## Background
Packing halls stack sacks, crates and full trays on pallets. Many of their machines can only set a load down level, so trays that must be emptied are still tipped by hand. The plant integrators we supply want a six-axis palletizing robot arm that does both. They fit their own grippers, install the arm and look after it on site. We expect to build 3,000 a year.

## Goals
- Carry 165 kg, gripper included, at a reach of 2,650 mm from the upright axis to the wrist centre.
- Take a load whose centre of mass lies up to 250 mm in front of the tool flange and 200 mm off its axis, at any flange angle.
- Set loads down with the flange facing the floor, from 400 to 2,100 mm above it, at 1,800 mm from the upright axis.
- Serve pallets on every side: a full circle of swing, and half a turn with full load at full reach within 3 s.
- Return to a taught point within ±0.5 mm.

## Constraints
- If the control fails, the swing must still end before the cables are wound up.
- The complete machine weighs at most 1,800 kg.
- It stands on a concrete floor within 1,400 mm square, held by M24 anchors.
- The gripper face is ISO 9409-1-125-6-M10.
- An existing control cabinet feeds 200 V motors and allows a mean draw of 2.5 kW.
- Protection is IP54, and IP67 at the wrist.
- We are a machine builder. We have no permanent moulds for large parts, and our fitters work with hoists and hand tools, not on an automatic line.

---

## What the load asks for

The payload weighs 165 × 9.81 = 1,620 N. The flange stands 215 mm from the bend axis, so the load's centre can lie √(465² + 200²) = 506 mm from it. That is 820 N m at the wrist, or about 860 N m with the hand's own weight. Turning the flange takes 1,620 × 0.2 = 324 N m.

Tipping trays rules out a parallel-link palletizer that keeps its flange level. I choose a serial arm with a three-axis wrist.

## Link lengths

The shoulder axis (J2) lies 312 mm in front of the upright axis (J1). The lower arm is 1,075 mm long. The forearm runs 1,280 mm, offset 225 mm from the elbow axis (J3). With the lower arm leaning 75°, reach is 312 + 1,075 sin 75° + √(1,280² + 225²) = 2,650 mm.

A 500 mm pedestal lifts the shoulder to 1,170 mm. For the brief's set-down heights the lower arm then leans only between about 10° and 56°.

## Holding the arm up

Payload and links put about 8,500 N m on the shoulder at full stretch.

| Option | Result |
|---|---|
| Motor alone | 38 N m × 203 = 7,710 N m before losses: too little |
| Counterweight | 5,300 N m at 75° needs 560 kg m, or 1,120 kg at 0.5 m: breaks the mass limit |
| Spring balancer | Three nested springs in one swinging can: chosen |

The springs give about 120 N/mm together. The rod pulls a pin 203 mm from the shoulder axis, and the can swings 606 mm from it. With the arm upright these points are in line, so there is no torque. At 75° the springs are compressed 217 mm: 26 kN × 0.202 m = 5,300 N m. The hardest lean for the motor is near 30°, where the springs give only 1,200 N m and about 5,000 N m is left to the drive.

## Keeping motors out of the wrist

Three wrist motors weigh 31.5 kg. At the wrist they would add about 370 N m to J2 and leave it only 4% in hand, with 5,820 + 370 = 6,190 of 6,460 N m. They therefore sit at the elbow and drive through 2:1 spur pairs and three concentric shafts: a 50 mm tube for J4, a 25 mm tube for J6 and a 15 mm shaft for J5. Mitre gears and 1.8:1 spur pairs carry J5 to the bend axis and J6 on past it.

The price is coupling: turning J4 also turns the other two trains, and the controller must correct for it. The J5 shaft is about 1 m long and runs at 1,600 rpm. A bush in the J6 tube's front end should keep its whirling speed above 2,200 rpm, which needs a test.

## Torque at each axis

| Axis | Ratio | Asked, N m | Rated / peak, N m | Speed, °/s |
|---|---|---|---|---|
| J1 | 4.2 × 35.6 = 150 | acceleration | 3,100 / 7,800 | 105 |
| J2 | 203 | 5,000; 5,820 with the load held outward | 6,460 / 15,000 | 105 |
| J3 | 193 | about 4,200 | 4,800 / 12,000 | 105 |
| J4 | 2 × 75 = 150 | 860 | 980 / 2,400 | 130 |
| J5 | 2 × 1.8 × 41 = 148 | 860 | 980 / 2,400 | 130 |
| J6 | 2 × 1.8 × 29 = 104 | 324 | 490 / 1,200 | 210 |

J1 and J3 have 30 N m motors. At J2 the same motor would give 5,100 N m, 12% less than the 5,820 N m asked. J2 therefore has a 38 N m motor, some 38 mm longer on the same flange: 38 / 30 × 5,100 = 6,460 N m, 11% more than asked and within its reducer's 7,000 N m. It draws about 29 A instead of 23 A. The controller holds its peak to 15,000 N m.

Cycloidal reducers suit the ratios, and their own paired bearings carry the links. J1 sees about 11 kN m of tilting moment at rest; its bearing rating is still to be confirmed.

In the lower arm, J2's peak and the spring together make 20 kN m. At the upper window the section modulus is about 640 cm³, so the stress is about 32 MPa. The iron's grade and its fatigue strength at the window's edge have still to be settled.

## Ending a full circle

A fixed dog and block with half widths of 8° and 10° would stop the swing at ±162°. Instead the turret's dog pushes a slider through 21° of an arc groove in the foot, so metal meets metal at 162° + 21° = 183°.

The slider then meets a square steel tube, 31.75 × 3 mm. A stalled drive presses it with 7,800 / 0.238 = 33 kN. At its screw hole the tube yields at 268 mm² × 235 MPa = 63 kN, so it stands. In a runaway it folds up. I estimate up to 5.2 kJ to absorb at 105°/s, with the drive cut off and the load held furthest out, and 5.9 kJ of capacity, both to be proved by test. But a failed control can run the motor up to its 4,000 rpm, which is 160°/s and 12 kJ. So a monitor must trip the cabinet's stop circuit above 105°/s and past 180°; it isn't in the model yet.

J2 and J3 end on urethane buffers. The drive's peak pushes them sideways with 15,000 / 0.266 = 56 kN at J2 and 12,000 / 0.21 = 57 kN at J3; whether their M20 screws hold this has to be worked out. They are replaced after a crash at full speed.

## Pieces, materials and processes

At 3,000 a year and without permanent moulds, sand casting suits the large hollow links. It asks for draft, core openings and, on most machined faces, 4 mm of stock.

| Pieces | Material | Process |
|---|---|---|
| Foot, turret, lower arm, balancer can and cover | cast iron | sand cast, machined |
| Elbow housing, motor plate, forearm | aluminium A356 | sand cast, machined |
| Wrist body, bend housing, rod eye, stop slider | ductile iron | sand cast, machined |
| Spur gears and pinions | 16MnCr5 | turned, hobbed, case-hardened, bore ground |
| Balancer pins | 16MnCr5 | turned, case-hardened, ground |
| Long shafts, quills | 42CrMo4 | sawn or turned, keyseated, ground |
| Neck, tool flange, centring ring, rod guide | C45 | turned |
| Sheet covers, connector panel | S235 | laser-cut |
| Pedestal | S235 tube and plate | sawn or plasma-cut, welded |

Iron is stiff and the mass limit allows it low down. From the elbow outward every kilogram loads J2, and most load J3 too, so the larger castings there are aluminium. The compact wrist castings stay in ductile iron.

Motors, reducers, mitre gears, bearings, seals and buffers are bought.

## Cables

Motor power and encoder signals enter through two connectors at the foot's rear. Splashes would creep in between their panel and the bare iron, so a 1.6 mm rubber gasket lies between them. The panel's eight screws clamp on bare metal and earth the foot past the rubber. As their thread locker can insulate them, this earth has to be measured on every arm. A 32 mm bundle rises through a fixed pipe of 76 mm bore on the J1 axis, where it can twist. It passes the shoulder axis into the hollow lower arm as a 26 mm bundle, then loops round the elbow. Clamps hold it on both sides of each joint that it crosses. No motor cable crosses the wrist. Valves on the elbow feed four air hoses, which run in one conduit along the forearm to the gripper.

## Building and servicing

1. Screw the J1 reducer between foot and turret, and bolt this unit to the pedestal.
2. Add the J2 reducer, the lower arm, and the J1 and J2 motors.
3. Close the balancer in a press. A jack through its rear port holds the piston while the rod is pinned.
4. Add the J3 reducer, the elbow with its J3 motor, and the forearm.
5. Build the wrist with its long shafts on a bench and slide it in from the front.
6. Shrink on the rear gears at 150 °C, as nothing backs the shafts against a press.
7. Fit motor plate, wrist motors and harness, then grease.

Each motor comes off from outside with four screws; at J2 and J3 the arm must be propped first, and at J4 to J6 the gripper, since the brake goes with the motor. At J2 a prop isn't enough, as it doesn't keep the arm from rising: at 75° without a load, the links' 8,500 − 1,620 × 2.34 = 4,700 N m is less than the springs' 5,300 N m. So the empty arm is first brought to 60°, where an M16 × 160 screw from the service kit goes through the lower arm's front lug into the turret and holds it both ways. There the springs alone give 3,900 N m, which puts 3,900 / 0.306 = 13 kN on the screw, or 83 MPa in shear. Across the 8 mm gap between lug and turret it also bends the screw with 13 kN × 8 mm = 104 N m, or about 430 MPa at the thread's core, so the screw must be of class 12.9, which yields near 1,080 MPa. If the motor can't drive the arm there, the brake is freed in short steps, with the arm on the hoist and nobody in its way. A new wrist motor needs its pinion shrunk on, and taking out the wrist means pulling the rear gears. Replacing a crushed tube means lifting the turret.

## Check against the brief

Two changes asked for in this text aren't in the model below yet: the seal where the cables leave the socket room, and the monitor that cuts off a runaway J1.

| Target | Verdict |
|---|---|
| 165 kg at 2,650 mm | Met by estimate, with the load's centre under the wrist: 5,000 of 6,460 N m at J2 |
| Load 250 mm out, 200 mm aside, any angle | Torque met at J3 to J6, with the wrist reducers' bearing ratings still to be confirmed. Torque met by estimate at J2: 5,820 of 6,460 N m; whether the cabinet can feed its motor's 29 A has to be checked |
| 400 to 2,100 mm high at 1,800 mm | Met: the lower arm leans 10° to 56° of its 75°, and the wrist bends 17° to 84° of its 125° |
| Full circle | Met, ±180° |
| Half turn in 3 s | Met by estimate: 7,800 N m on 3,100 kg m² gives 2.4 s |
| ±0.5 mm | To be tested. J1's gear pair alone gives 0.24 / 126 / 35.6 × 2,650 = 0.14 mm, and no encoder sits on an output |
| Swing ends if control fails | Met for a stalled drive at 183°. Missed for a runaway at the motor's full speed, 12 kJ against 5.9 kJ, until the monitor is added; then to be tested |
| 1,800 kg | Met by estimate: 1,460 kg budgeted; the castings may bring it near 1,600 kg |
| 1,400 mm square, M24 anchors | Met, about 1,170 × 1,200 mm with the plugs at the rear. Dead weight resists only about 7 kN m of tipping, so the anchors are essential; their pull on the floor has still to be worked out |
| ISO flange | Met: six M10 on a 125 mm circle |
| 200 V | Met: all six motors are rated for it |
| 2.5 kW mean | To be tested |
| No permanent moulds; hoists and hand tools | Moulds: met by sand casting. Fitting also takes a press, and heat of 150 °C for the gears; whether the shop has both must be asked |
| IP54, IP67 at the wrist | Missed at the foot: splashes can reach the backs of the sockets from below, through the hole in the pedestal's top. No arm may be sold until the cables leave the socket room through a seal. How it closes round the 32 mm bundle and against the tunnel's rough cast walls has to be worked out. The rest is to be tested; O-rings, lip seals and a gasket close the gear rooms |

design.py (build123d, millimetres) builds the pieces and their assembly, and ends with product, the parts list, where each made piece names the folder of its shop programs. Its other words: bodies: what moves as one, the first standing still; joins: how the copies of a body hold; joints: a tree, each at 0 in the pose drawn; stops: copies that meet at the end of a range; loops: pins that close a linkage; couples: gears, screws, belts and cables; followers: pushed along until they touch; springs: their two ends; order: each copy with the way it comes from, and how far; show: about six seconds of the product at work; stands: false if it is held, hung or bolted down; mounted: what a wall, door or bench holds; pushed: stays until it is moved on; yearly: how many are made in a year; spec: the ratings, loads, sizes and flows of such a product; drives: what moves each axis; tools: tool points with their payload; harnesses: wires and cables with their ends, holds and runs, cut to length; tolerances: datums, sizes and fits that matter, by piece. Part 1 of 5:

FILE: design.py
"""Six-axis handling robot, 165 kg at 2650 mm, on its pedestal."""

import math
from collections import namedtuple
from functools import cache

from build123d import *


Bolts = namedtuple("Bolts", "thread length spots")
Gear = namedtuple("Gear", "teeth bore width")
Mitre = namedtuple("Mitre", "module teeth face front hub_d back")
Key = namedtuple("Key", "width height length")
Ring = namedtuple("Ring", "bore outside width")
Coil = namedtuple("Coil", "outside wire coils shorter")
Connector = namedtuple("Connector", "spot holes cutout hood")
Motor = namedtuple("Motor", "square flange pilot stator brake cap boss cap_d rotor_d shaft_d shaft key bolts")
Reducer = namedtuple("Reducer", "flange_d flange body_d body carrier_d length spigot bore case_bolts carrier_bolts")


def polar(radius, angle):
    return radius * math.cos(math.radians(angle)), radius * math.sin(math.radians(angle))


def circle_of(count, d, start=0):
    return tuple(polar(d / 2, start + k * 360 / count) for k in range(count))


def grid_of(xs, ys):
    return tuple((x, y) for x in xs for y in ys)


def oblong(x0, x1, y0, y1, r=0):
    return [(x0, y0, r), (x1, y0, r), (x1, y1, r), (x0, y1, r)]


def centred(width, height, r=0):
    return oblong(-width / 2, width / 2, -height / 2, height / 2, r)


def square(side, r=0):
    return centred(side, side, r)


def cove(r):
    """The fillet of an inside corner at the origin, whose walls run along -x and -y."""
    return [(-r - 1, 0), (0, 0, r), (0, -r - 1), (2, -r - 1), (2, 2), (-r - 1, 2)]


def facing(way, x=0, y=0, z=0):
    """The plane through a point that looks along "+X" ... "-Z"."""
    normal = [(way[1] == axis) * int(way[0] + "1") for axis in "XYZ"]
    return Plane((x, y, z), x_dir=(0, 1, 0) if way[1] == "X" else (1, 0, 0), z_dir=normal)


# ---- Axes and pose
SHOULDER_X, SHOULDER_Z = 312, 670
ARM_LENGTH, ELBOW_OFFSET, FOREARM_LENGTH, FLANGE_X = 1075, 225, 1280, 215
SWING, LEAN, DROOP, ROLL, BEND = -42, 27, 26, 55, -66

# ---- Shop practice
STOCK, DRAFT, LEAD_IN = 4, 1.5, 0.5
CLEARANCE = {4: 4.5, 5: 5.5, 6: 6.6, 8: 9, 10: 11, 12: 13.5, 16: 17.5, 20: 24}
COUNTERBORE = {5: 10, 6: 11, 8: 15, 10: 18, 12: 20, 16: 26, 20: 33}
PITCH = {4: 0.7, 5: 0.8, 6: 1, 8: 1.25, 10: 1.5, 12: 1.75, 16: 2, 20: 2.5, 24: 3}
HEAD = {4: (7, 3), 5: (8.5, 4), 6: (10, 5), 8: (13, 6), 10: (16, 8), 12: (18, 10), 16: (24, 14), 20: (30, 17)}
PILOT_PLAY, LARGE_PILOT_PLAY, PIN_PLAY, END_PLAY, TIGHT, SEATED, SNUG = 0.04, 0.16, 0.02, 0.2, 0.03, 0.02, 0.01
MODULE, BACKLASH = 2, 0.12
SHEET, PANEL_THICK, GASKET, GASKET_FITTED, NIPPLE_THREAD = 3.04, 4.76, 1.6, 1.25, 8

# ---- Motors and reducers; a reducer's depths count from its output face
MAIN_MOTOR = Motor(174, 18, 114.3, 178, 235, 272, 290, 156, 96, 35, 79, Key(10, 8, 45), Bolts(12, 35, circle_of(4, 200, 45)))
SHOULDER_MOTOR = MAIN_MOTOR._replace(stator=216, brake=273, cap=310, boss=328)  # J2's, with a longer stack on the same flange
WRIST_MOTOR = Motor(130, 15, 110, 128, 166, 196, 210, 116, 64, 24, 55, Key(8, 7, 32), Bolts(8, 30, circle_of(4, 145, 45)))
MOTOR_SPIGOT, MOTOR_SHOULDER = 5, 8
CORD, GROOVE_DEPTH, GROOVE_WIDTH, CASE_RING_AT = 3, 2.3, 4.2, 10.5  # O-rings, squeezed by 21 to 23%
MOTOR_RING, CAP_RING, NECK_RING, BEND_RING = 116, 160, 138, 125  # the last two lie outside their through bolts
J1_REDUCER = Reducer(440, (55, 100), 386, (8, 125), 340, 125, 140, 132, Bolts(12, 70, circle_of(16, 414, 11.25)), Bolts(16, 55, circle_of(12, 280, 15)))
J2_REDUCER = Reducer(395, (15, 50), 348, (6, 125), 300, 125, 140, 58, Bolts(12, 45, circle_of(24, 371, 7.5)), Bolts(16, 60, circle_of(20, 220, 9)))
J3_REDUCER = Reducer(325, (5, 35), 278, (5, 110), 240, 110, 140, 58, Bolts(12, 40, circle_of(16, 301, 11.25)),
                     Bolts(16, 80, tuple(polar(96, 90 * k + a) for k in range(4) for a in (-27, -9, 9, 27))))
J4_REDUCER = Reducer(210, (22, 52), 170, (14, 67), 150, 62, 90, 72, Bolts(8, 60, circle_of(12, 192, 15)), Bolts(10, 130, circle_of(8, 124, 22.5)))
J5_REDUCER = Reducer(204, (34, 54), 170, (4, 54), 136, 62, 80, 42, Bolts(8, 50, circle_of(12, 187, 15)),
                     Bolts(10, 70, tuple(polar(56, a) for a in range(60, 301, 30))))
J6_REDUCER = Reducer(160, (13, 35), 126, (5, 50), 112, 48, 63, 52, Bolts(6, 25, circle_of(12, 144, 15)), Bolts(8, 30, circle_of(12, 98, 15)))
REDUCER_SPIGOT, CASE_SINK, CARRIER_SINK = 5, 13, 11

# ---- Pedestal
PEDESTAL_SIDE, PEDESTAL_HEIGHT, PEDESTAL_TOP, PEDESTAL_HOLE = 920, 500, 25.4, 420
LEG, RAIL_HEIGHT, TUBE_WALL, TUBE_CORNER, LOW_RAIL_Z = 101.6, 88.9, 4.76, 9.5, 250
PAD_OUTLINE, PAD_THICK, ANCHOR_SPOTS, ANCHOR_D = oblong(-65, 195, -65, 65, 8), 25.4, ((140, 0),), 26
LEG_AT = (PEDESTAL_SIDE - LEG) / 2 - 6
TOP_RAIL_Z = PEDESTAL_HEIGHT - PEDESTAL_TOP - RAIL_HEIGHT / 2
LEG_LENGTH, RAIL_LENGTH = PEDESTAL_HEIGHT - PEDESTAL_TOP - PAD_THICK, 2 * LEG_AT - LEG

# ---- Foot, from its mounting face; +x is its front
FOOT_SIDE, FOOT_FLANGE, FOOT_REAR, FOOT_WALL = 610, 40, GASKET_FITTED - 466, 15
TOWER_D, TOWER_TOP, DECK_Z = 592, 268, (160, 190)
DECK_WEB_Z = (152, 188)
FOOT_BOLTS = Bolts(20, 65, grid_of((-263, 263), (-188, 188)) + grid_of((-188, 188), (-263, 263)))
FOOT_GUSSET, FOOT_GUSSET_TOP = oblong(270, 372, -20, 20, 12), 155
PLUG_BOX_X, PLUG_BOX_HALF, PLUG_BOX_TOP, TUNNEL_HALF, CREST_HALF, CREST_TOP = -378, 250, 232, 145, 115, 338
PANEL_AT = facing("-X", FOOT_REAR - GASKET_FITTED, 0, 120)  # the panel's inner face, on its gasket
PANEL_OUTLINE, PANEL_WINDOW = oblong(-238, 238, -98, 98, 8), oblong(-212, 212, -74, 74, 15)
PANEL_BOLTS = Bolts(6, 16, grid_of((-226, -76, 76, 226), (-87, 87)))
CONNECTORS = POWER, SIGNAL = Connector((168, 0), 130, 108, 120), Connector((112, 26), 83, 60, 73)  # heavy-duty housings 24 B and 10 B
CONNECTOR_WIDTH, CUTOUT_WIDTH = 43, 35
SOCKET_BOLTS = {size: Bolts(4, 8, grid_of((-16, 16), (-size.holes / 2, size.holes / 2))) for size in CONNECTORS}
BATTERY_SPOT, BATTERY_CUTOUT, BATTERY_BOLTS = (-160, 24), square(80, 6), Bolts(4, 8, grid_of((-45, 45), (-45, 45)))
FITTING_BOLTS = Bolts(4, 8, tuple((x + u, y + v) for (x, y), bolts in (*[(size.spot, SOCKET_BOLTS[size]) for size in CONNECTORS],
                                                                       (BATTERY_SPOT, BATTERY_BOLTS)) for u, v in bolts.spots))
FITTING_FLANGE, SOCKET_HEIGHT, HOOD_END, BULKHEAD_D, BULKHEAD_REACH = 4, 26, 100, 16, 18
AIR_SPOT, AIR_BORE, EARTH_SPOT = (-90, -52), 6, (-30, 45)
EARTH_BOLT, EARTH_NUT, EARTH_LUG = Bolts(6, 20, (EARTH_SPOT,)), 5.2, 1  # on bare metal, with the ring lug between two nuts
PIPE_D, PIPE_BORE, PIPE_PILOT, PIPE_FLANGE, PIPE_TOP = 85, 76.2, 88, Ring(76.2, 124, 8), 418
PIPE_BOLTS = Bolts(6, 20, circle_of(4, 110, 45))

# ---- Turret, from the mounting face; +x is the way the arm points
SKIRT_Z, J1_SEAT_Z, TURRET_TOP = 274, DECK_Z[1] + J1_REDUCER.flange[1], 412
TURRET_GATE_X = 276
TURRET_PROFILE = [(0, SKIRT_Z), (290, SKIRT_Z), (290, 304, 5), (276, 308, 6), (274, 394, 18), (0, TURRET_TOP + 3)]
TURRET_ROOM = [(0, SKIRT_Z - 1), (262, SKIRT_Z - 1), (260, 294, 4), (232, 294, 3), (226, J1_SEAT_Z - STOCK), (189, J1_SEAT_Z - STOCK),
               (189, 328, 5), (260, 332, 12), (260, 380, 12), (46, 391), (46, 430), (0, 430)]
DRUM_D, DRUM_Y, DRUM_RECESS, DRUM_FLAT, J2_MOTOR_Y, ARM_FACE_Y = 458, (-50, 150), 424, 3, 40, 200
THROAT_OUTLINE = [(110, 345), (240, 290), (284, 290, 10), (366, 364, 60), (398, 428, 80), (490, 530, 20), (312, 640), (110, 570)]
THROAT_POCKET = [(128, 410, 8), (282, 402, 10), (290, 322, 8), (350, 378, 20), (380, 444, 8), (260, 444, 60), (185, 476, 60), (128, 528, 8)]
WEB_OUTLINE, WEB_Y = [(-262, 350), (122, 350), (122, 580), (290, 894), (186, 824, 200), (11, 762, 250), (-288, 754, 14),
                      (-345, 655, 40), (-341, 566, 60), (-291, 469, 150)], (62, 100)
WEB_PANEL, WEB_PANEL_Y = [(-245, 360), (-40, 360), (-66, 730, 8), (-163, 733, 10), (-240, 540, 60)], 50
TRUNNION_X, BALANCER_Y, TRUNNION_Z, TRUNNION_BOSS = -293, 280, 635, 98
CHEEK_Y = (2 * BALANCER_Y - 136, 2 * BALANCER_Y - 96)
BEAM_OUTLINE = [(-245, 342, 14), (-60, 342, 14), (-60, 400, 14), (-192, 400, 14), (-206, 466, 14), (-280, 466, 14)]
CHEEK_OUTLINE = [(-242, 346, 14), (-63, 346, 14), (-63, 400, 30), (-262, 700, 40), (-362, 660, 40), (-290, 480, 100)]
CABLE_GATE_X, CABLE_GATE_Z, CABLE_GATE_D = -165, 446, 76
J1_MOTOR_Z, J1_MOTOR_BEARING, J1_BOSS = 480, -101, 182
CENTRE_GEAR, J1_PINION, CENTRE_GEAR_Z = Gear(126, 96, 24), Gear(30, MAIN_MOTOR.shaft_d, 28), 336
J1_MOTOR_XY = polar(MODULE * (CENTRE_GEAR.teeth + J1_PINION.teeth) / 2, J1_MOTOR_BEARING)
J1_PINION_END, PINION_WASHER, PINION_BOLT = J1_MOTOR_Z - CENTRE_GEAR_Z + 2, 7.94, Bolts(8, 90, ((0, 0),))
CENTRE_GEAR_BOLTS = Bolts(8, 30, circle_of(8, 116, 22.5))
PIPE_SEAL = Ring(PIPE_D, 105, 12)
BUFFER_D, BUFFER_GRIP, BUFFER_LENGTH, BUFFER_BOLT = 50, 20, 42, Bolts(20, 50, ((0, 0),))
J2_BUFFER_R, J2_BUFFER_ANGLES = 266, (149, -51)
J2_BUFFER_SPOTS = [(SHOULDER_X + x, SHOULDER_Z + z) for x, z in (polar(J2_BUFFER_R, a) for a in J2_BUFFER_ANGLES)]
# At this lean a screw from the service kit locks J2, through the arm's front lug and into the turret
J2_LOCK_LEAN, J2_LOCK_R, J2_LOCK_ANGLE, J2_LOCK_BOLT = 60, 306, 37.4, Bolts(16, 160, ((0, 0),))
ARM_LOCK_SPOT = polar(J2_LOCK_R, J2_LOCK_ANGLE)
J2_LOCK_SPOT = tuple(a + b for a, b in zip((SHOULDER_X, SHOULDER_Z), polar(J2_LOCK_R, J2_LOCK_ANGLE - J2_LOCK_LEAN)))
ZERO_LUG, STOP_LUG = oblong(-342, -240, 282, 300, 5), oblong(270, 352, 282, 300, 4)
J1_NIPPLE_AT, J2_NIPPLE_AT = facing("-Y", -182, -231, 352), facing("-Y", SHOULDER_X - 150, J2_MOTOR_Y + 6, SHOULDER_Z - 70)
J1_OUTLET_AT, J2_OUTLET_AT = facing("+Y", 0, 273, 356), facing("-Y", SHOULDER_X + 150, J2_MOTOR_Y + 6, SHOULDER_Z - 70)

# ---- J1 stop, in the foot's well, from the mounting face: a dog under the turret's front pushes a slider along a track
# at the foot's rear and against a crush tube, so the swing is a full circle and still ends both ways
J1_LIMIT, J1_OVERRUN, DOG_HALF, NOSE_HALF, STOP_RAMP = 180, 3, 8, 10, 30  # degrees; the ramps hold the slider down
SLIDER_TRAVEL = J1_LIMIT + J1_OVERRUN + DOG_HALF + NOSE_HALF - 180
STOP_R, STOP_Z, STOP_OVERLAP, DOG_ROOT_Z = (233, 257), 283, 16, 296
TRACK_R, TRACK_Z, TRACK_DEPTH, TRACK_CORNER, TRACK_RIB, TRACK_END, SLIDER_PLAY, SHOE_HEIGHT = (218, 268), 196, 32, 9, 14, 50, 0.5, 40
TRACK_AT = Plane((0, 0, TRACK_Z), x_dir=(-1, 0, 0), z_dir=(0, 0, 1))
CRUSH_SIDE, CRUSH_WALL, CRUSH_CORNER, CRUSH_LENGTH, CRUSH_R, CRUSH_ANGLE = 31.75, 3, 6, 120, 238, 55
CRUSH_BOLT, CRUSH_BOLT_AT = Bolts(8, 50, ((0, 0),)), CRUSH_LENGTH / 2 - 16
CRUSH_SEATS = [Plane(TRACK_AT.location * Rot(0, 0, way * CRUSH_ANGLE) * Pos(CRUSH_R, way * CRUSH_BOLT_AT) * Rot(0, 0, 90 * way)) for way in (1, -1)]
KEEPER_R, KEEPER_HALF, KEEPER_Z, KEEPER_GAP = (TRACK_R[0] - TRACK_RIB, 224), 36, TRACK_Z + TRACK_DEPTH - STOCK, 1.5
KEEPER_RECESS, KEEPER_PLAY = (195, 245), 0.4
KEEPER_AT, KEEPER_BOLTS = TRACK_AT.offset(KEEPER_Z - TRACK_Z), Bolts(5, 12, tuple(polar(211.5, a) for a in (-28, 0, 28)))

# ---- Lower arm, from J2; +z runs to J3. Rows: z, x from, x to, y from, y to
ARM_ROWS = [(0, -142, 146, 208, 368), (105, -112, 198, 206, 392), (215, -64, 224, 204, 416), (350, -40, 220, 204, 426), (490, -32, 207, 205, 424),
            (640, -42, 191, 210, 408), (790, -66, 181, 218, 380), (930, -118, 174, 222, 352), (1075, -164, 164, 222, 336)]
ARM_CORNER, ARM_WALL = 26, 12
ROOT_D, ROOT_THICK, HUB_D, HUB_ROOM, HUB_Y = 400, 36, 316, 268, 398
HEAD_D, HEAD_Y = 362, (212, 342)
ARM_WINDOWS = ((340, 92, 432), (650, 74, 420))  # z, x and y of each rim
ARM_WINDOW, ARM_COVER = oblong(-52, 52, -70, 70, 25), oblong(-76, 76, -94, 94, 22)
ARM_COVER_BOLTS, HUB_COVER_BOLTS = Bolts(6, 12, grid_of((-63, 63), (-72, 72))), Bolts(6, 12, circle_of(6, 288))
ARM_LUGS, ARM_LUG = ((280, 73), (284, 40)), oblong(-42, 42, -34, 34, 8)
ARM_LUG_BACKING = [(0, 212), (130, 212), (70, 228), (0, 228)]  # doubles the wall under the rear lug
J3_LUG_R, J3_LUG_ANGLES, J3_LUG = 196, (-42, 222), oblong(-26, 26, -24, 24, 6)
J3_BUTTRESS = [(-22, 0, 4), (24, 0, 4), (24, 60, 12), (-34, 116, 8), (-56, 100, 6), (-30, 40, 60)]  # ties each lug to the beam
J3_BUTTRESS_Y, LUG_FILLET = (204, 195), 8  # the front one lies under the cable clamp
ARM_EXIT_Z, ARM_EXIT_D = 880, 70
J3_NIPPLE_AT, J3_OUTLET_AT = (facing("+Y", 0, HEAD_Y[1] - 1, ARM_LENGTH + z) for z in (-90, 90))

# ---- Balancer, from its trunnions; +x runs to the crank pin
CRANK, CLEVIS_GAP, CLEVIS_Y, CLEVIS_D = 203, 60, (214, 346), 100
ANCHOR = math.hypot(SHOULDER_X - TRUNNION_X, SHOULDER_Z - TRUNNION_Z)
CRANK_X, CRANK_Z = CRANK * (TRUNNION_X - SHOULDER_X) / ANCHOR, CRANK * (TRUNNION_Z - SHOULDER_Z) / ANCHOR
CAN_D, CAN_BORE, CAN_X, COLLAR_D, COLLAR_X, CAN_BOSS_Y, CAN_PORT = 266, 244, (-185, 295), 294, 252, 140, 70
CAN_COVER, GUIDE_SEAT, CAN_BOLTS = 30, 70, Bolts(10, 40, circle_of(8, 266, 22.5))
PISTON_BOLT, EYE_STUD = Bolts(20, 70, ((0, 0),)), Bolts(24, 60, ((0, 0),))
PORT_BOLTS, PORT_COVER_D = Bolts(6, 12, circle_of(4, 94, 45)), 112
ROD_D, ROD_PLAY, ROD_LENGTH, EYE_D, EYE_WIDTH, EYE_SHANK = 50, 0.08, 458, 88, 54, 70
PISTON_D, PISTON_THICK, ROD_SOCKET = 236, 22, 16
OUTER_GUIDE, SPRING_GUIDE, CORE_GUIDE, SPRING_STEP = 180, 128, 90, 6  # a step centres each spring at both ends
SPRING_FREE = 468  # 120 N/mm together: 4 kN with the arm upright, 26 kN and 5.3 kN m at 75 degrees
OUTER_SPRING, INNER_SPRING, CORE_SPRING = Coil(232, 24, 6, 0), Coil(168, 18, 8, 2 * SPRING_STEP), Coil(120, 13, 11.5, 4 * SPRING_STEP)
ROD_BUSH, GUIDE_TIGHT, CUP_TIGHT, PIN_BEARING = Ring(ROD_D, 55, 60), 0.03, 0.04, Ring(40, 47, 20)
BUSH_TIGHT = 0.05  # a wrapped bush (ISO 3547) comes this much over its sizes, and its H7 seat closes it
PIN_SHANK, PIN_HEAD, PIN_HEAD_THICK, PIN_SINK, PIN_BOLTS = 52, 86, 10, 6, Bolts(6, 16, circle_of(4, 70, 45))

# ---- Elbow and forearm, from J3; +x runs along the forearm
J3_MOTOR_Y, ELBOW_DISC_D, ELBOW_DISC_Y, ELBOW_NECK, ELBOW_PARTING = 122, 346, (104, 143), 236, 128
CASE_X, CASE_SIDE, CASE_FLOOR, MOTOR_PLATE_X, ELBOW_SINK, PLATE_SINK = (190, 288), 290, 257, 166, 22, 14
CASE_ROOM = [(-8, -119, 30), (108, -4, 30), (118, 119, 45), (-120, 119, 45), (-120, -119, 45)]
CASE_OUTLINE = [(ELBOW_PARTING, -320), (145, -318, 12), (145, 144, 14), (ELBOW_PARTING, 146), (-145, 141, 32), (-145, -140, 55), (-60, -314, 25)]
PLATE_OUTLINE = [(4, -140, 20), (143, -2, 20), (143, 140, 14), (-143, 140, 30), (-143, -140, 30)]
CASE_RIM = [PLATE_OUTLINE[0], (124, -21, 20), (124, 58, 8), (143, 77, 8), *PLATE_OUTLINE[2:]]
ELBOW_WEB = [(0, -168), (150, -156, 100), (272, -92, 14), (272, 250), (196, 250), (196, 166, 16), (130, 176, 60), (0, 168)]
ELBOW_BACK = [(0, -112), (150, -132, 100), (266, -80, 14), (266, 256, 14), (196, 256, 8), (196, 178, 40), (104, 178), (30, 100)]
ELBOW_BACK_Y, ELBOW_FILLET = 155, 12
ELBOW_RIB_R, ELBOW_RIB_ANGLES, ELBOW_RIB = 154, (-17, 8, 33), oblong(-46, 46, -18, 18)
ELBOW_RIB_CREST = [(100, 140), (204, 140), (204, 153), (117, 194, 8), (117, 199), (100, 199)]
ELBOW_POCKET = [(122, -296, 12), (122, -160, 12), (-108, -160, 12), (-44, -296, 12)]
PLATE_BOLTS = Bolts(8, 25, ((-132, -102), (-132, 34), (-102, 130), (34, 130), (132, 102), (96, -32), (40, -88), (-34, -130)))
PLATE_DOWELS, DOWEL_PLAY = Bolts(8, 20, ((-132, -34), (102, 130))), 0.03
OUTLET_OUTLINE, OUTLET_SPOT = [(142, -312, 8), (142, -142, 8), (-136, -142, 8), (-54, -312, 8)], (-40, -245)
OUTLET_BOLTS = Bolts(6, 12, ((132, -302), (132, -151), (-116, -151), (-48, -304)))
J3_BUFFER, J3_BUFFER_Y, ELBOW_CLAMP, ELBOW_LOBE_Y = (J3_LUG_R + 14, 50), 166, (170, 85), 146
J3_BUFFER_AT = facing("+Y", polar(*J3_BUFFER)[0], J3_BUFFER_Y, polar(*J3_BUFFER)[1])
CASE_NIPPLE_AT = facing("-Y", 225, 1 - CASE_SIDE / 2, ELBOW_OFFSET - 30)
CASE_OUTLET_AT = facing("+Y", 225, CASE_SIDE / 2 - 1, ELBOW_OFFSET + 50)
FOREARM_BOLTS, FOREARM_PILOT, FOREARM_FLANGE = Bolts(12, 40, circle_of(12, 226, 15)), 150, 22
J4_FACE_X, NECK_X = 1012, 1072
FOREARM_END = J4_FACE_X - J4_REDUCER.flange[1]
FOREARM_COLLAR_X = 917
FOREARM_PROFILE = [(126, CASE_X[1] + FOREARM_FLANGE, 3), (99, CASE_X[1] + FOREARM_FLANGE, 4), (96, 362, 10), (73, 392, 30),
                   (69, 520, 200), (67, 880, 40), (83, FOREARM_COLLAR_X, 6), (107, FOREARM_COLLAR_X, 4)]
TUBE_WALL_X, TUBE_HOLE = 928, 64  # the wall that keeps the J4 reducer's grease out of the forearm
FOREARM_ROOM = [(64, 318, 10), (76, 335, 10), (76, 352, 10), (60, 385, 30), (58, 520, 200), (56, 885, 40),
                (64, 908, 6), (TUBE_HOLE / 2, 914), (TUBE_HOLE / 2, TUBE_WALL_X), (74, TUBE_WALL_X, 4)]
J4_NIPPLE_AT, J4_OUTLET_AT = (facing(way, 936, 0, z) for way, z in (("+Z", 106), ("-Z", -106)))
FOREARM_PADS, FOREARM_PAD, FOREARM_PAD_Z = (583, 705, 860), oblong(-18, 18, -38, 38, 6), 76

# ---- Wrist drive
REAR_TEETH, WRIST_PINION = 64, Gear(32, WRIST_MOTOR.shaft_d, 18)
J5_GEAR_X, J6_GEAR_X, J4_GEAR_X = 194, 215, 236
WRIST_MOTOR_ANGLES = (225, 135, 45)
WRIST_MOTOR_SPOTS = [polar(MODULE * (REAR_TEETH + WRIST_PINION.teeth) / 2, a) for a in WRIST_MOTOR_ANGLES]
J4_TUBE, J6_TUBE, J5_SHAFT_D = (50, 31.8), (25, 16.4), 15
CHEEK_PINION, CHEEK_GEAR, CHEEK_WIDTH, QUILL_GEAR_Y, SHAFT_GEAR_Y = 50, 90, 14, -79, -95
CROSS_X = -MODULE * (CHEEK_PINION + CHEEK_GEAR) / 2
LARGE_MITRE, SMALL_MITRE = Mitre(2.5, 28, 12, 35, 50, 59), Mitre(2, 20, 9, 15, 30, 34)
QUILL_MITRE, MITRE_BOSS = LARGE_MITRE._replace(back=53), 6
QUILL_D, CROSS_SHAFT_D, CROSS_TIP_D = 35, 17, 12
CROSS_JOURNAL = CROSS_SHAFT_D - PIN_PLAY
KEY_4, KEY_5, KEY_6 = Key(4, 4, 14), Key(5, 5, 14), Key(6, 6, 14)
B6002, B6005, B6010, B6805 = Ring(15, 32, 9), Ring(25, 47, 12), Ring(50, 80, 16), Ring(25, 37, 7)
B6813, B7907, HK1712, AXK2035 = Ring(65, 85, 10), Ring(35, 55, 10), Ring(17, 23, 12), Ring(20, 35, 5.75)
THRUST_PLAY, BEARING_FLOAT = 0.05, 1  # the J5 shaft is located at its mitre gear; its rear bearing slides as the forearm warms
BEND_SEAL, TUBE_SEAL = Ring(65, 85, 7), Ring(J4_TUBE[0], 72, 8)
STEADY_BUSH = Ring(J5_SHAFT_D + 0.06, 17, 16)  # lifts the J5 shaft's whirling speed to over 2200 rpm; it runs at 1600
STEADY_SEAT = STEADY_BUSH.outside + SEATED  # the mitre gear, pressed on over it, closes it to H7
STEADY_FLANGE = Ring(STEADY_BUSH.bore, 23, 1)  # takes the thrust of the J5 driving mitre gear
APEX_X, J4_BEARING_X, LARGE_MITRE_KEY, SMALL_MITRE_KEY = FOREARM_LENGTH + CROSS_X, CASE_X[1] - 3 - B6010.width, 46, 25
J4_TUBE_X, J4_KEYS = (J4_GEAR_X, J4_FACE_X - 12), (J4_GEAR_X + 16, J4_FACE_X - 36)
J6_TUBE_X, J6_KEYS = (J6_GEAR_X, APEX_X - SMALL_MITRE.back - THRUST_PLAY - STEADY_FLANGE.width), (J6_GEAR_X + 10, APEX_X - LARGE_MITRE_KEY)
J5_SHAFT_X, J5_KEYS = (CASE_X[0] - B6002.width, FOREARM_LENGTH - 91), (J5_GEAR_X + 9, APEX_X - SMALL_MITRE_KEY)
QUILL_Y, QUILL_KEYS = (QUILL_GEAR_Y - CHEEK_WIDTH, MITRE_BOSS - SMALL_MITRE.back - THRUST_PLAY - AXK2035.width), (QUILL_GEAR_Y - 5.5, -LARGE_MITRE_KEY)
CROSS_SHAFT_Y, CROSS_KEYS = (SHAFT_GEAR_Y - CHEEK_WIDTH, 100), (SHAFT_GEAR_Y - 5.5, 68)
LONG_KEY, END_WASHER, END_BOLT = Key(5, 5, 28), Ring(8.4, 24, 2), Bolts(8, 12, ((0, 0),))

# ---- Wrist, from its centre
WRIST_ROOT_X, WRIST_ROOT_D, WRIST_BORE = NECK_X - FOREARM_LENGTH, 154, 90
WRIST_PROFILE = [(WRIST_ROOT_D / 2, -172, 15), (56, -134, 20), (27, -84, 8), (0, -83)]
WRIST_YOKE = [(-196, 10), (-100, 10), (-92, 57, 6), (-80, 58), (-80, 83), (-130, 83, 40), (-196, 58, 10)]
J5_FACE_Y, J5_RING_D, J5_RING_Y = 52, 224, 54
WRIST_CHEEK_Y, WRIST_CHEEK_R, WRIST_FLOOR_Y, WRIST_RIM = (-60, -110), (68, 108), -73, 13
WRIST_COVER_BOLTS = Bolts(5, 12, tuple(polar(WRIST_CHEEK_R[1] - 6.5, a) for a in (-125, -75, -25, 25, 75, 125))
                          + tuple((CROSS_X + x, z) for x, z in (polar(WRIST_CHEEK_R[0] - 6.5, a) for a in (-150, -85, 85, 150))))
NOSE_BEARING_X, WRIST_OUTLET_AT = -100, facing("+Y", -128, 80)
TRUNNION_PILOT, TRUNNION_FLANGE, TRUNNION_END_Y = 68, Ring(51, 104, 4), -40
TRUNNION_BOLTS, TRUNNION_SINK, TRUNNION_PILOT_LENGTH = Bolts(5, 8, circle_of(6, 88, 30)), 2, 14
RETAINER, RETAINER_BOLTS = Ring(51, 84, 1.9), Bolts(5, 8, circle_of(4, 70, 45))
BEND_HUB_D, BEND_HUB_Y, BEND_NECK_D, BEND_ROOM, J6_FACE_X, J6_BEARING_X = 136, -57, 104, 77, 190, 96
J6_NIPPLE_AT, J6_OUTLET_AT = (facing(way, 126, y) for way, y in (("+Y", 58), ("-Y", -58)))
CAP_RIM, CAP_HEIGHT, NECK_SPIGOT = 12, 24, 9
FLANGE_D, FLANGE_RECESS, RECESS_DEPTH, FLANGE_PIN, FLANGE_BOLTS = 160, 80, 8, 10, Bolts(10, 25, circle_of(6, 125, 30))  # ISO 9409-1-125-6-M10
FLANGE_PIN_SPOTS = circle_of(1, 125)

# ---- Cable clamps
CLAMP_BOLTS, CLAMP_HEIGHT, CLAMP_LENGTH, CLAMP_RISE, CLAMP_GRIP = Bolts(6, 40, ((0, -27), (0, 27))), 41, 30, 22, 30
POST_BOLTS, POST_HEIGHT, TRUNK_CLAMP_HEIGHT = CLAMP_BOLTS._replace(length=16), 86, 45
TRUNK_D, BUNDLE_D, LEADS_D, HOSE_D, HUB_GROMMET = 32, 26, 13, 34, Ring(130, 140, 9)
FOOT_CLAMP_AT = facing("+Z", -305, 0, 14)
ELBOW_CLAMP_AT = Plane((polar(*ELBOW_CLAMP)[0], ELBOW_LOBE_Y, polar(*ELBOW_CLAMP)[1]),
                       x_dir=(polar(*ELBOW_CLAMP)[1], 0, -polar(*ELBOW_CLAMP)[0]), z_dir=(0, 1, 0))
CLIP_SEAT_R, CLIP_ANGLES, CLIP_REACH, CLIP_LOOP, CLIP_TAB, CLIP_BOLT = 113, (165, 245), 27, Ring(22.5, 26, 16), 1.5, Bolts(6, 12, ((0, 0),))
WEB_CLAMP_AT = facing("-Y", -130, WEB_PANEL_Y, 625)
BEAM_CLAMP_AT = Plane((-122, 345, 392), x_dir=(0.8, 0.6, 0), z_dir=(0, 0, 1))
LEAD_CLAMP_AT = Plane((125, -112, 400), x_dir=(0.8, -0.6, 0), z_dir=(0, 0, 1))
HEAD_CLAMP_AT = Plane((112, 200, 866), x_dir=(-1, 0, 0), z_dir=(0, -1, 0))

# ---- Valve box on the elbow
BOX_AT, BOX_X, BOX_HALF, BOX_HEIGHT = facing("+Z", 238, 0, 392), (-24, 216), 80, 80
BOX_BOLTS, LID_BOLTS = Bolts(6, 20, grid_of((-12, 22), (-44, 44))), Bolts(4, 10, grid_of((BOX_X[0] + 6, BOX_X[1] - 6), (6 - BOX_HALF, BOX_HALF - 6)))
BOX_GLAND, BOX_SOCKET, BOX_AIR = (BOX_X[1] + 16, -10, 28), (190, -50, -10), (BOX_X[0] - 12, 40, 45)
BOX_EXHAUST = (150, 50, -10)

# ---- Where the links stand
PEDESTAL = Rot(0, 0, -SWING)
TURRET = Pos(0, 0, PEDESTAL_HEIGHT)
FOOT = TURRET * PEDESTAL
ARM = TURRET * Pos(SHOULDER_X, 0, SHOULDER_Z) * Rot(0, LEAN, 0)
ELBOW = ARM * Pos(0, 0, ARM_LENGTH) * Rot(0, DROOP, 0)
FOREARM = ELBOW * Pos(0, 0, ELBOW_OFFSET)
WRIST = FOREARM * Pos(FOREARM_LENGTH, 0, 0) * Rot(ROLL, 0, 0)
HAND = WRIST * Rot(0, BEND, 0)
TRUNNION = (TURRET * Pos(TRUNNION_X, BALANCER_Y, TRUNNION_Z)).position
CRANK_PIN = (ARM * Pos(CRANK_X, BALANCER_Y, CRANK_Z)).position
PIN_X = (CRANK_PIN - TRUNNION).length
CAN = Pos(TRUNNION) * Rot(0, -math.degrees(math.asin((CRANK_PIN.Z - TRUNNION.Z) / PIN_X)), 0)
ROD_X = PIN_X - EYE_SHANK - ROD_LENGTH
PISTON_X = ROD_X - 15
SPRING_LENGTH = CAN_X[1] - PISTON_X


# ---- Sketches and features. Each machined feature is noted in FEATURES, from which the programs are written.
FEATURES = []


def note(kind, label, plane, **sizes):
    FEATURES.append(dict(kind=kind, label=label, plane=plane, **sizes))


def outline(corners):
    """A face as it is, from a diameter, or through corners (x, y) and rounded corners (x, y, r)."""
    if isinstance(corners, Face):
        return corners
    if not isinstance(corners, (list, tuple)):
        return Face(Wire.make_circle(corners / 2))
    points, turns = [Vector(*c[:2]) for c in corners], []
    for k, corner in enumerate(corners):
        p = points[k]
        a, b = (points[k - 1] - p).normalized(), (points[(k + 1) % len(points)] - p).normalized()
        r, half = corner[2] if len(corner) > 2 else 0, math.radians(a.get_angle(b)) / 2
        turns.append((p + a * r / math.tan(half), p + (a + b).normalized() * (r / math.sin(half) - r), p + b * r / math.tan(half)) if r else (p,))
    edges = []
    for turn, following in zip(turns, turns[1:] + turns[:1]):
        edges += [Edge.make_three_point_arc(*turn)] if len(turn) > 1 else []
        edges.append(Edge.make_line(turn[-1], following[0]))
    face = Face(Wire(edges))
    return face if face.normal_at().Z > 0 else -face


def spun(profile, plane=Plane.XY):
    """The solid of a profile (radius, height[, corner radius]) about a plane's normal."""
    return plane * Solid.revolve(Plane.XZ * outline(profile), 360, Axis.Z)


def rod(plane, d, start, end):
    return Solid.make_cylinder(d / 2, abs(end - start), plane.offset(min(start, end)))


def slab(plane, corners, start, end):
    return Solid.extrude(plane.offset(start) * outline(corners), plane.z_dir * (end - start))


def drafted(plane, corners, *heights, edge=0):
    """An outline drawn from a plane to one side or both, with draft and rounded far edges."""
    halves = []
    for height in heights:
        half = Solid.extrude_taper(outline(corners), (0, 0, abs(height)), DRAFT)
        if edge:
            half = half.fillet(edge, half.faces().sort_by(Axis.Z)[-1].edges())
        halves.append(half if height > 0 else half.mirror(Plane.XY))
    return plane * (halves[0].fuse(halves[1]) if halves[1:] else halves[0])


def spot(plane, u, v):
    return Plane(plane.from_local_coords((u, v)), plane.x_dir, plane.z_dir)


def side(y, x=0, z=0):
    """The plane at y whose own axes are x and z."""
    return facing("-Y", x, y, z)


def cut(*solids):
    add(list(solids), mode=Mode.SUBTRACT)


def blended(solid, radius):
    """Adds a solid, with a fillet where it meets the rest."""
    add(solid)
    fillet(edges(Select.NEW), radius)


def turned(profile, ground=()):
    """A turned body about Z; ground lists the diameters that are ground to size."""
    revolve(Plane.XZ * outline(profile), Axis.Z)
    note("turned", "body", Plane.XY, profile=profile, ground=ground)


def faced(label, plane, corners, inner=0, stock=STOCK):
    """Takes the stock off a pad, down to the plane."""
    cut(slab(plane, corners, 0, stock + 1))
    note("faced", label, plane, corners=corners, inner=inner, stock=stock)


def bored(label, plane, d, depth, cored=0, above=0, fit=False):
    """A round seat below the plane, opened from a cored hole; a fit has a lead-in."""
    mouth = [(d / 2, -LEAD_IN), (d / 2 + LEAD_IN, 0)] if fit and not above else [(d / 2, above)]
    cut(spun([(0, -depth), (d / 2, -depth), *mouth, (0, above)], plane))
    note("bored", label, plane, d=d, depth=depth, cored=cored, above=above, fit=fit)


def contoured(label, plane, shape, depth, pocket=False):
    """Mills a pocket, or the flanks round the outside, below the plane; shape gives the outline with any stock on it."""
    cut(slab(plane, shape(0) if pocket else shape(2 * STOCK) - shape(0), -depth, 1))
    note("contoured", label, plane, shape=shape, depth=depth, pocket=pocket)


def face_groove(plane, ring):
    cut(spun(oblong(ring / 2 - END_PLAY, ring / 2 - END_PLAY + GROOVE_WIDTH, -GROOVE_DEPTH, 0), plane))
    note("grooved", "O-ring groove", plane, inner=ring / 2 - END_PLAY, width=GROOVE_WIDTH, depth=GROOVE_DEPTH)


def sealed_pilot(label, plane, d, depth, cored):
    """A pilot bore under the recess of an O-ring, which the mating flange squeezes."""
    bored("O-ring recess", plane, d + 2 * GROOVE_WIDTH, GROOVE_DEPTH, cored=cored)
    bored(label, plane.offset(-GROOVE_DEPTH), d, depth - GROOVE_DEPTH, cored=cored, fit=True)


def drilled(label, plane, bolts, depth, sink=0, above=0):
    """Clearance holes through depth, counterbored by sink."""
    d, wide = CLEARANCE[bolts.thread], COUNTERBORE.get(bolts.thread)
    mouth = [(d / 2, -sink), (wide / 2, -sink), (wide / 2, above)] if sink else [(d / 2, above)]
    cut(*[spun([(0, -depth), (d / 2, -depth), *mouth, (0, above)], spot(plane, *s)) for s in bolts.spots])
    note("drilled", label, plane, spots=bolts.spots, d=d, depth=depth, wide=wide, sink=sink, above=above)


def tapped(label, plane, bolts, depth, through=False):
    """Threads of that depth; a blind one is drilled three pitches further."""
    m, pitch = bolts.thread, PITCH[bolts.thread]
    core, deep = (m - pitch) / 2, depth + 3 * pitch
    floor = [(0, -depth)] if through else [(0, -deep - core * math.tan(math.radians(20))), (core, -deep), (core, -depth)]
    cut(*[spun([*floor, (m / 2, -depth), (m / 2, 0), (0, 0)], spot(plane, *s)) for s in bolts.spots])
    note("tapped", label, plane, spots=bolts.spots, d=m, depth=depth, through=through)


def reamed(label, plane, spots, d, depth, through=False):
    core = d / 2 - 0.1
    floor = [(0, -depth)] if through else [(0, -depth - 2 - core * math.tan(math.radians(20))), (core, -depth - 2), (core, -depth)]
    cut(*[spun([*floor, (d / 2, -depth), (d / 2, 0), (0, 0)], spot(plane, *s)) for s in spots])
    note("reamed", label, plane, spots=spots, d=d, depth=depth, through=through)


def degated(plane, width, height):
    """The flat that is left where a gate is milled off; it looks along the plane's x."""
    cut(slab(plane, oblong(0, 20, -width / 2, width / 2), -1, height))
    note("degated", "cut off the gate", plane, width=width, height=height)


def keyseat(key, d, z):
    """The seat of a key in a shaft along Z, on its +x side, with its middle at z."""
    plane = Plane((d / 2, 0, z), x_dir=(0, 0, 1), z_dir=(1, 0, 0))
    cut(slab(plane, key_outline(key), -key.height / 2, 1))
    note("keyseat", f"keyseat {key.width} x {key.length}", plane, key=key)


def key_outline(key):
    return oblong(-key.length / 2, key.length / 2, -key.width / 2, key.width / 2, key.width / 2 - 0.01)


def keyway(key, bore, start, end):
    reach = bore / 2 + key.height / 2 + 0.3
    cut(slab(Plane.XY, oblong(0, reach, -key.width / 2, key.width / 2), start, end))
    note("keyway", "keyway", Plane.XY, width=key.width, reach=reach, start=start, end=end)


def flank(teeth, radius, module=MODULE):
    """Half the angle that a 20 degree involute tooth spans at a radius."""
    pitch_r = module * teeth / 2
    base = pitch_r * math.cos(math.radians(20))
    involute = lambda r: math.tan(a := math.acos(min(base / r, 1))) - a
    return math.degrees((math.pi * module / 2 - BACKLASH) / (2 * pitch_r) + involute(pitch_r) - involute(radius))


def hobbed(teeth, start, end):
    """Spur teeth about Z, the first on +x."""
    root, mid, tip = (MODULE * (teeth / 2 + k) for k in (-1.25, 0, 1))
    base, edges = mid * math.cos(math.radians(20)), []
    radii = (root, base, mid, tip) if base > root + 0.3 else (root, mid, tip)
    for k in range(teeth):
        rise, fall, following = ([polar(r, n * 360 / teeth + way * flank(teeth, r)) for r in radii] for n, way in ((k, -1), (k, 1), (k + 1, -1)))
        edges += [Edge.make_three_point_arc(*rise[-3:]), Edge.make_line(rise[-1], fall[-1]),
                  Edge.make_three_point_arc(*fall[-3:]), Edge.make_line(fall[0], following[0])]
        edges += [Edge.make_line(*points[:2]) for points in (rise, fall) if len(points) > 3]
    cut(spun(oblong(root - 1, tip + 1, start, end)))
    extrude(Pos(0, 0, start) * Face(Wire(edges), [Wire.make_circle(root - 1)]), end - start, dir=(0, 0, 1))
    note("hobbed", "teeth", Plane.XY, teeth=teeth, start=start, end=end)


def flipped(bolts):
    """A pattern as seen from the other side."""
    return bolts._replace(spots=[(u, -v) for u, v in bolts.spots])


def grease_port(plane, depth, above=6):
    bored("grease port seat", plane, 18, 0, above=above)
    tapped("grease port", plane, one(NIPPLE_THREAD), depth if depth < 20 else 8, through=depth < 20)
    if depth >= 20:
        drilled("grease way", plane, one(6), depth)


def one(thread):
    return Bolts(thread, 0, ((0, 0),))


def arc_band(inner, outer, angle, beyond, corner):
    """A length of a ring about +x; its ends lie beyond the radii at that angle to each side, and parallel to them."""
    near, far = ([polar(r, way * (angle + math.degrees(math.asin(beyond / r)))) for way in (-1, 0, 1)] for r in (inner, outer))
    band = Face(Wire([Edge.make_three_point_arc(*far), Edge.make_line(far[2], near[2]),
                      Edge.make_three_point_arc(*near[::-1]), Edge.make_line(near[0], far[0])]))
    return band.fillet_2d(corner, band.vertices())


def track_groove(stock):
    """Its ends back the crush tubes."""
    return arc_band(TRACK_R[0] + stock, TRACK_R[1] - stock, CRUSH_ANGLE, CRUSH_LENGTH / 2 - stock, max(TRACK_CORNER - stock, 1))


def keeper_recess(stock):
    """It crosses the groove's inner rib, and its ends locate the keeper."""
    return arc_band(KEEPER_RECESS[0] + stock, KEEPER_RECESS[1] - stock, KEEPER_HALF, KEEPER_PLAY - stock, max(TRACK_CORNER - stock, 1))


def slider_shoe(stock):
    """Its ends meet the crush tubes squarely."""
    gap = SLIDER_PLAY - stock
    return arc_band(TRACK_R[0] + gap, TRACK_R[1] - gap, CRUSH_ANGLE - SLIDER_TRAVEL, stock - CRUSH_LENGTH / 2, 3 + stock)


def stop_tooth(half, root, outside=STOP_R[1]):
    """The dog or the slider's nose, from the height of its root; at STOP_Z its ramps lie half degrees to each side of +x."""
    way = math.copysign(1, STOP_Z - root)
    tip = STOP_Z + way * STOP_OVERLAP / 2
    draft = abs(tip - root) * math.tan(math.radians(DRAFT))
    tooth = spun([(STOP_R[0] - draft, root), (outside + draft, root), (outside, tip, 2), (STOP_R[0], tip, 2)])
    for end in (1, -1):
        ramp = Plane(Pos(0, 0, STOP_Z) * Rot(0, 0, end * half) * Rot(-end * (90 - way * STOP_RAMP), 0, 0))
        tooth = tooth.split(ramp, Keep.BOTTOM)
    return tooth


# ---- Castings: each has a skin and a room, and is then machined
@cache
def foot_skin():
    sole, rear = Plane.XY.offset(-STOCK), FOOT_REAR - STOCK
    with BuildPart() as skin:
        add(drafted(sole, square(FOOT_SIDE, 45), FOOT_FLANGE + STOCK + 2, edge=5))
        add(drafted(sole, TOWER_D, TOWER_TOP + STOCK, edge=5))
        with PolarLocations(0, 4, 45):
            blended(drafted(sole, FOOT_GUSSET, FOOT_GUSSET_TOP + STOCK, edge=6), 8)
        blended(drafted(sole, oblong(PLUG_BOX_X - 30, -200, -TUNNEL_HALF, TUNNEL_HALF, 20), PLUG_BOX_TOP - 8, edge=12), 8)
        blended(drafted(sole, oblong(rear - 40, PLUG_BOX_X, -PLUG_BOX_HALF - 4, PLUG_BOX_HALF + 4, 20), PLUG_BOX_TOP + STOCK, edge=8), 8)
        add(drafted(sole, oblong(rear - 40, PLUG_BOX_X + 14, -CREST_HALF - 4, CREST_HALF + 4, 22), CREST_TOP + STOCK, edge=10))
        split(bisect_by=facing("+X", rear))
        well = TOWER_D / 2 - FOOT_WALL - 7
        cut(spun([(0, DECK_Z[1] + STOCK), (172, DECK_Z[1] + STOCK), (178, DECK_WEB_Z[1], 4),
                  (well - 3, DECK_WEB_Z[1], 10), (well, TOWER_TOP + 1), (0, TOWER_TOP + 1)]))
        # bed of the J1 stop's track
        bed = arc_band(TRACK_R[0] - TRACK_RIB, TRACK_R[1] + TRACK_RIB, CRUSH_ANGLE, CRUSH_LENGTH / 2 + TRACK_END, TRACK_CORNER)
        blended(drafted(TRACK_AT.offset(-12), bed, TRACK_DEPTH + 12), 3)
        cut(drafted(TRACK_AT.offset(TRACK_DEPTH), track_groove(STOCK), STOCK - TRACK_DEPTH, edge=3))
    return skin.part


@cache
def foot_room():
    inside, ceiling = TOWER_D / 2 - FOOT_WALL, DECK_Z[0] - STOCK
    with BuildPart() as room:
        add(spun([(0, -20), (inside, -20), (inside - 5, DECK_WEB_Z[0], 12), (168, DECK_WEB_Z[0], 4), (161, ceiling), (PIPE_PILOT / 2 - STOCK, ceiling),
                  (PIPE_PILOT / 2 - STOCK, DECK_Z[1] + 20), (0, DECK_Z[1] + 20)]))
        add(slab(facing("+X"), oblong(-TUNNEL_HALF + 19, TUNNEL_HALF - 19, 14, DECK_WEB_Z[0] - 1, 15), PLUG_BOX_X - 30, -200))
        add(slab(facing("+X"), oblong(-TUNNEL_HALF + 21, TUNNEL_HALF - 21, 60, PLUG_BOX_TOP - 28, 15), PLUG_BOX_X - 30, -TOWER_D / 2))
        add(slab(facing("+X"), oblong(-PLUG_BOX_HALF + FOOT_WALL, PLUG_BOX_HALF - FOOT_WALL, 14, PLUG_BOX_TOP - FOOT_WALL, 12),
                 FOOT_REAR + 20, PLUG_BOX_X - 19))
        add(slab(facing("+X"), oblong(-CREST_HALF + 19, CREST_HALF - 19, 100, CREST_TOP - FOOT_WALL, 12), FOOT_REAR + 20, PLUG_BOX_X - 19))
        add(slab(PANEL_AT, PANEL_WINDOW, -25, 20))
    return room.part

def make_foot():
    sole, deck, ceiling = facing("-Z"), facing("+Z", z=DECK_Z[1]), facing("-Z", z=DECK_Z[0])
    with BuildPart() as foot:
        add(foot_skin())
        cut(foot_room())
        faced("sole", sole, oblong(FOOT_REAR - 6, FOOT_SIDE / 2 + 2, -FOOT_SIDE / 2 - 2, FOOT_SIDE / 2 + 2))
        faced("seat of the screw heads", ceiling, 312, inner=PIPE_PILOT - 2 * STOCK)
        sealed_pilot("cable pipe bore", ceiling, PIPE_PILOT, DECK_Z[1] - DECK_Z[0], PIPE_PILOT - 2 * STOCK)
        tapped("cable pipe threads", ceiling, PIPE_BOLTS, 15)
        faced("J1 reducer face", deck, 356, inner=PIPE_PILOT - 2 * STOCK)
        bored("J1 reducer pilot", deck, J1_REDUCER.spigot, REDUCER_SPIGOT + 1, cored=PIPE_PILOT, fit=True)
        drilled("J1 carrier holes", deck, J1_REDUCER.carrier_bolts, DECK_Z[1] - DECK_Z[0])
        contoured("keeper recess", KEEPER_AT.offset(STOCK), keeper_recess, STOCK, pocket=True)
        tapped("keeper threads", KEEPER_AT, KEEPER_BOLTS, 11)
        contoured("track of the J1 stop", TRACK_AT.offset(TRACK_DEPTH), track_groove, TRACK_DEPTH, pocket=True)
        tapped("crush tube threads", facing("+Z", z=TRACK_Z), CRUSH_BOLT._replace(spots=[tuple(seat.origin)[:2] for seat in CRUSH_SEATS]), 21)
        for place in FOOT_BOLTS.spots:
            bored("spot face", spot(facing("+Z", z=FOOT_FLANGE), *place), 42, 0, above=3)
        drilled("mounting holes", sole, FOOT_BOLTS, FOOT_FLANGE)
        drilled("clamp holes", facing("-Z", FOOT_CLAMP_AT.origin.X), POST_BOLTS, FOOT_CLAMP_AT.origin.Z, sink=7)
        faced("locating face", facing("+X", FOOT_SIDE / 2 - STOCK), oblong(-FOOT_SIDE / 2, FOOT_SIDE / 2, -2, FOOT_FLANGE + 4))
        faced("panel face", facing("-X", FOOT_REAR), oblong(-PLUG_BOX_HALF - 6, PLUG_BOX_HALF + 6, -CREST_TOP - 2, 2))
        tapped("panel threads", PANEL_AT.offset(-GASKET_FITTED), PANEL_BOLTS, 12)
    return foot.part


@cache
def slider_skin():
    with BuildPart() as skin:
        add(drafted(Plane.XY.offset(TRACK_Z - STOCK), slider_shoe(STOCK), SHOE_HEIGHT + STOCK))
        add(stop_tooth(NOSE_HALF, TRACK_Z + SHOE_HEIGHT))
        fillet(skin.faces().filter_by(Plane.XY).sort_by(Axis.Z)[1].inner_wires()[0].edges(), 4)
        ledge, r = KEEPER_Z - KEEPER_GAP, KEEPER_R[1] + KEEPER_GAP
        cut(spun([(0, ledge), (r, ledge, 2), (r + 2, STOP_Z), (0, STOP_Z)]))
    return skin.part


def make_stop_slider():  # runs on grease
    sole, box = facing("-Z", z=TRACK_Z), slider_skin().bounding_box()
    with BuildPart() as slider:
        add(slider_skin())
        faced("sole", sole, oblong(box.min.X - 2, box.max.X + 2, box.min.Y - 2, box.max.Y + 2))
        contoured("flanks and ends", sole, slider_shoe, SHOE_HEIGHT + 1)
    return slider.part


@cache
def turret_skin():
    drum, rim, floor = side(0, SHOULDER_X, SHOULDER_Z), -DRUM_Y[0], -J2_MOTOR_Y
    with BuildPart() as skin:
        add(spun(TURRET_PROFILE))
        blended(drafted(side(0), THROAT_OUTLINE, 44, -140), 4)
        cut(drafted(side(-45), THROAT_POCKET, -40), drafted(side(141), THROAT_POCKET, 115))
        add(drafted(drum, DRUM_D, rim, -DRUM_Y[1] - STOCK, edge=6))
        add(drafted(side(WEB_Y[0]), WEB_OUTLINE, WEB_Y[0] - WEB_Y[1]))
        blended(slab(side(0), WEB_PANEL, -WEB_PANEL_Y + 2, -WEB_Y[0] - 1), 4)
        for x, z in (*J2_BUFFER_SPOTS, J2_LOCK_SPOT):
            lobe = Plane((x, WEB_Y[0] + 4, z), x_dir=(x - SHOULDER_X, 0, z - SHOULDER_Z), z_dir=(0, -1, 0))
            add(drafted(lobe, oblong(-130, 29, -29, 29, 26), WEB_Y[0] - DRUM_Y[1] + 2))
        cut(spun([(0, floor + STOCK), (124, floor + STOCK), (130, floor - 5, 3), (DRUM_RECESS / 2 - 8, floor - 5, 14),
                  (DRUM_RECESS / 2, rim + 1), (0, rim + 1)], drum))
        # cradle of the balancer
        add(rod(side(0, TRUNNION_X, TRUNNION_Z), TRUNNION_BOSS, -WEB_Y[0] + 2, -WEB_Y[1] + 2))
        add(drafted(side(WEB_Y[1] - 2, TRUNNION_X, TRUNNION_Z), TRUNNION_BOSS, WEB_Y[1] - 2 - 2 * BALANCER_Y + CHEEK_Y[0], edge=5))
        blended(drafted(side(WEB_Y[1]), BEAM_OUTLINE, WEB_Y[1] - CHEEK_Y[0] - 20), 12)
        add(drafted(side(CHEEK_Y[0]), CHEEK_OUTLINE, CHEEK_Y[0] - CHEEK_Y[1] - 2, edge=6))
        # seat of the J1 motor, grease boss, and the lugs of the zero mark and of an optional dog that narrows the swing
        blended(drafted(side(J1_MOTOR_XY[1] + J1_BOSS / 2, J1_MOTOR_XY[0]),
                        oblong(-J1_BOSS / 2 - 3, J1_BOSS / 2 + 3, 340, J1_MOTOR_Z + STOCK + 4, 8), J1_BOSS - 4), 8)
        blended(drafted(side(-150, -182, 352), oblong(-22, 22, -38, 38, 18), 82, edge=12), 4)
        add(drafted(side(0), ZERO_LUG, 10, -120))
        add(drafted(side(0), STOP_LUG, 14, -14))
        split(bisect_by=facing("-Z", z=SHOULDER_Z + DRUM_D / 2 - DRUM_FLAT))  # a flat to stand on while the reducer seat is bored
    return skin.part


@cache
def turret_room():
    drum = facing("+Y", SHOULDER_X, 0, SHOULDER_Z)
    pilot, seat = MAIN_MOTOR.pilot / 2 - STOCK, J2_REDUCER.body_d / 2 - STOCK
    with BuildPart() as room:
        add(spun(TURRET_ROOM))
        cut(stop_tooth(DOG_HALF, DOG_ROOT_Z, STOP_R[1] + 10))  # the dog of the J1 stop, cast into the skirt
        fillet(edges(Select.NEW).filter_by(GeomType.CIRCLE, reverse=True), 2)
        cut(drafted(LEAD_CLAMP_AT, oblong(-12, 12, -39, 39, 10), -22, edge=3))
        add(spun([(0, 340), (76, 340), (76, J1_MOTOR_Z - 34, 10), (pilot, J1_MOTOR_Z - 24), (pilot, J1_MOTOR_Z + 20), (0, J1_MOTOR_Z + 20)],
                 facing("+Z", *J1_MOTOR_XY)))
        add(spun([(0, J2_MOTOR_Y - 20), (pilot, J2_MOTOR_Y - 20), (pilot, J2_MOTOR_Y + 30), (seat + 34, J2_MOTOR_Y + 28, 12),
                  (seat + 34, DRUM_Y[1] - 48, 12), (seat, DRUM_Y[1] - 40), (seat, DRUM_Y[1] + 20), (0, DRUM_Y[1] + 20)], drum))
        add(rod(side(0, CABLE_GATE_X, CABLE_GATE_Z), CABLE_GATE_D, -WEB_PANEL_Y + 10, -WEB_Y[1] - 10))
    return room.part


def make_turret():
    seat, j1_motor = facing("-Z", z=J1_SEAT_Z), facing("+Z", *J1_MOTOR_XY, J1_MOTOR_Z)
    j2_motor, j2_seat = side(J2_MOTOR_Y, SHOULDER_X, SHOULDER_Z), facing("+Y", SHOULDER_X, DRUM_Y[1], SHOULDER_Z)
    with BuildPart() as turret:
        add(turret_skin())
        cut(turret_room())
        faced("J1 reducer face", seat, 464, inner=J1_REDUCER.body_d - 2 * STOCK)
        bored("J1 reducer pilot", seat, J1_REDUCER.body_d, 40, cored=J1_REDUCER.body_d - 2 * STOCK, fit=True)
        tapped("J1 case threads", seat, J1_REDUCER.case_bolts, 28)
        faced("cut off the gate", facing("-Z", TURRET_GATE_X, 25, SKIRT_Z), square(56))
        faced("J1 motor face", j1_motor, square(J1_BOSS + 10), stock=2 * STOCK)
        faced("J2 motor face", j2_motor, 260, inner=MAIN_MOTOR.pilot - 2 * STOCK)
        for name, plane in (("J1", j1_motor), ("J2", j2_motor)):
            bored(f"{name} motor pilot", plane, MAIN_MOTOR.pilot, 31, cored=MAIN_MOTOR.pilot - 2 * STOCK, fit=True)
            tapped(f"{name} motor threads", plane, MAIN_MOTOR.bolts, 20)
        bored("pipe seal seat", facing("+Z", z=TURRET_TOP), PIPE_SEAL.outside, PIPE_SEAL.width + 1, cored=92, above=2, fit=True)
        faced("J2 reducer face", j2_seat, DRUM_D, inner=J2_REDUCER.body_d - 2 * STOCK)
        bored("J2 reducer pilot", j2_seat, J2_REDUCER.body_d, 43, cored=J2_REDUCER.body_d - 2 * STOCK, fit=True)
        tapped("J2 case threads", j2_seat, J2_REDUCER.case_bolts, 27)
        for x, z in J2_BUFFER_SPOTS:
            bored("buffer seat", facing("+Y", x, DRUM_Y[1], z), 96, 0, above=3)
            tapped("buffer thread", facing("+Y", x, DRUM_Y[1], z), BUFFER_BOLT, 34)
        lock = facing("+Y", J2_LOCK_SPOT[0], DRUM_Y[1], J2_LOCK_SPOT[1])
        bored("lock seat", lock, 168, 0, above=3)
        tapped("lock thread", lock, J2_LOCK_BOLT, 36)
        for plane, depth in ((side(WEB_Y[0], TRUNNION_X, TRUNNION_Z), 76), (facing("+Y", TRUNNION_X, CHEEK_Y[1], TRUNNION_Z), 42)):
            bored("trunnion spot face", plane, PIN_HEAD + 4, 0, above=3)
            bored("trunnion bore", plane, PIN_SHANK, depth, fit=True)
            tapped("trunnion threads", plane, PIN_BOLTS, 16)
        for plane, above in ((WEB_CLAMP_AT, 3), (LEAD_CLAMP_AT, 6), (BEAM_CLAMP_AT, 3)):
            bored("clamp seat", plane, 80, 0, above=above)
            tapped("clamp threads", plane, CLAMP_BOLTS, 12)
        grease_port(J1_NIPPLE_AT, 50)
        grease_port(J1_OUTLET_AT, 15)
        grease_port(J2_NIPPLE_AT, 25)
        grease_port(J2_OUTLET_AT, 25)
    return turret.part
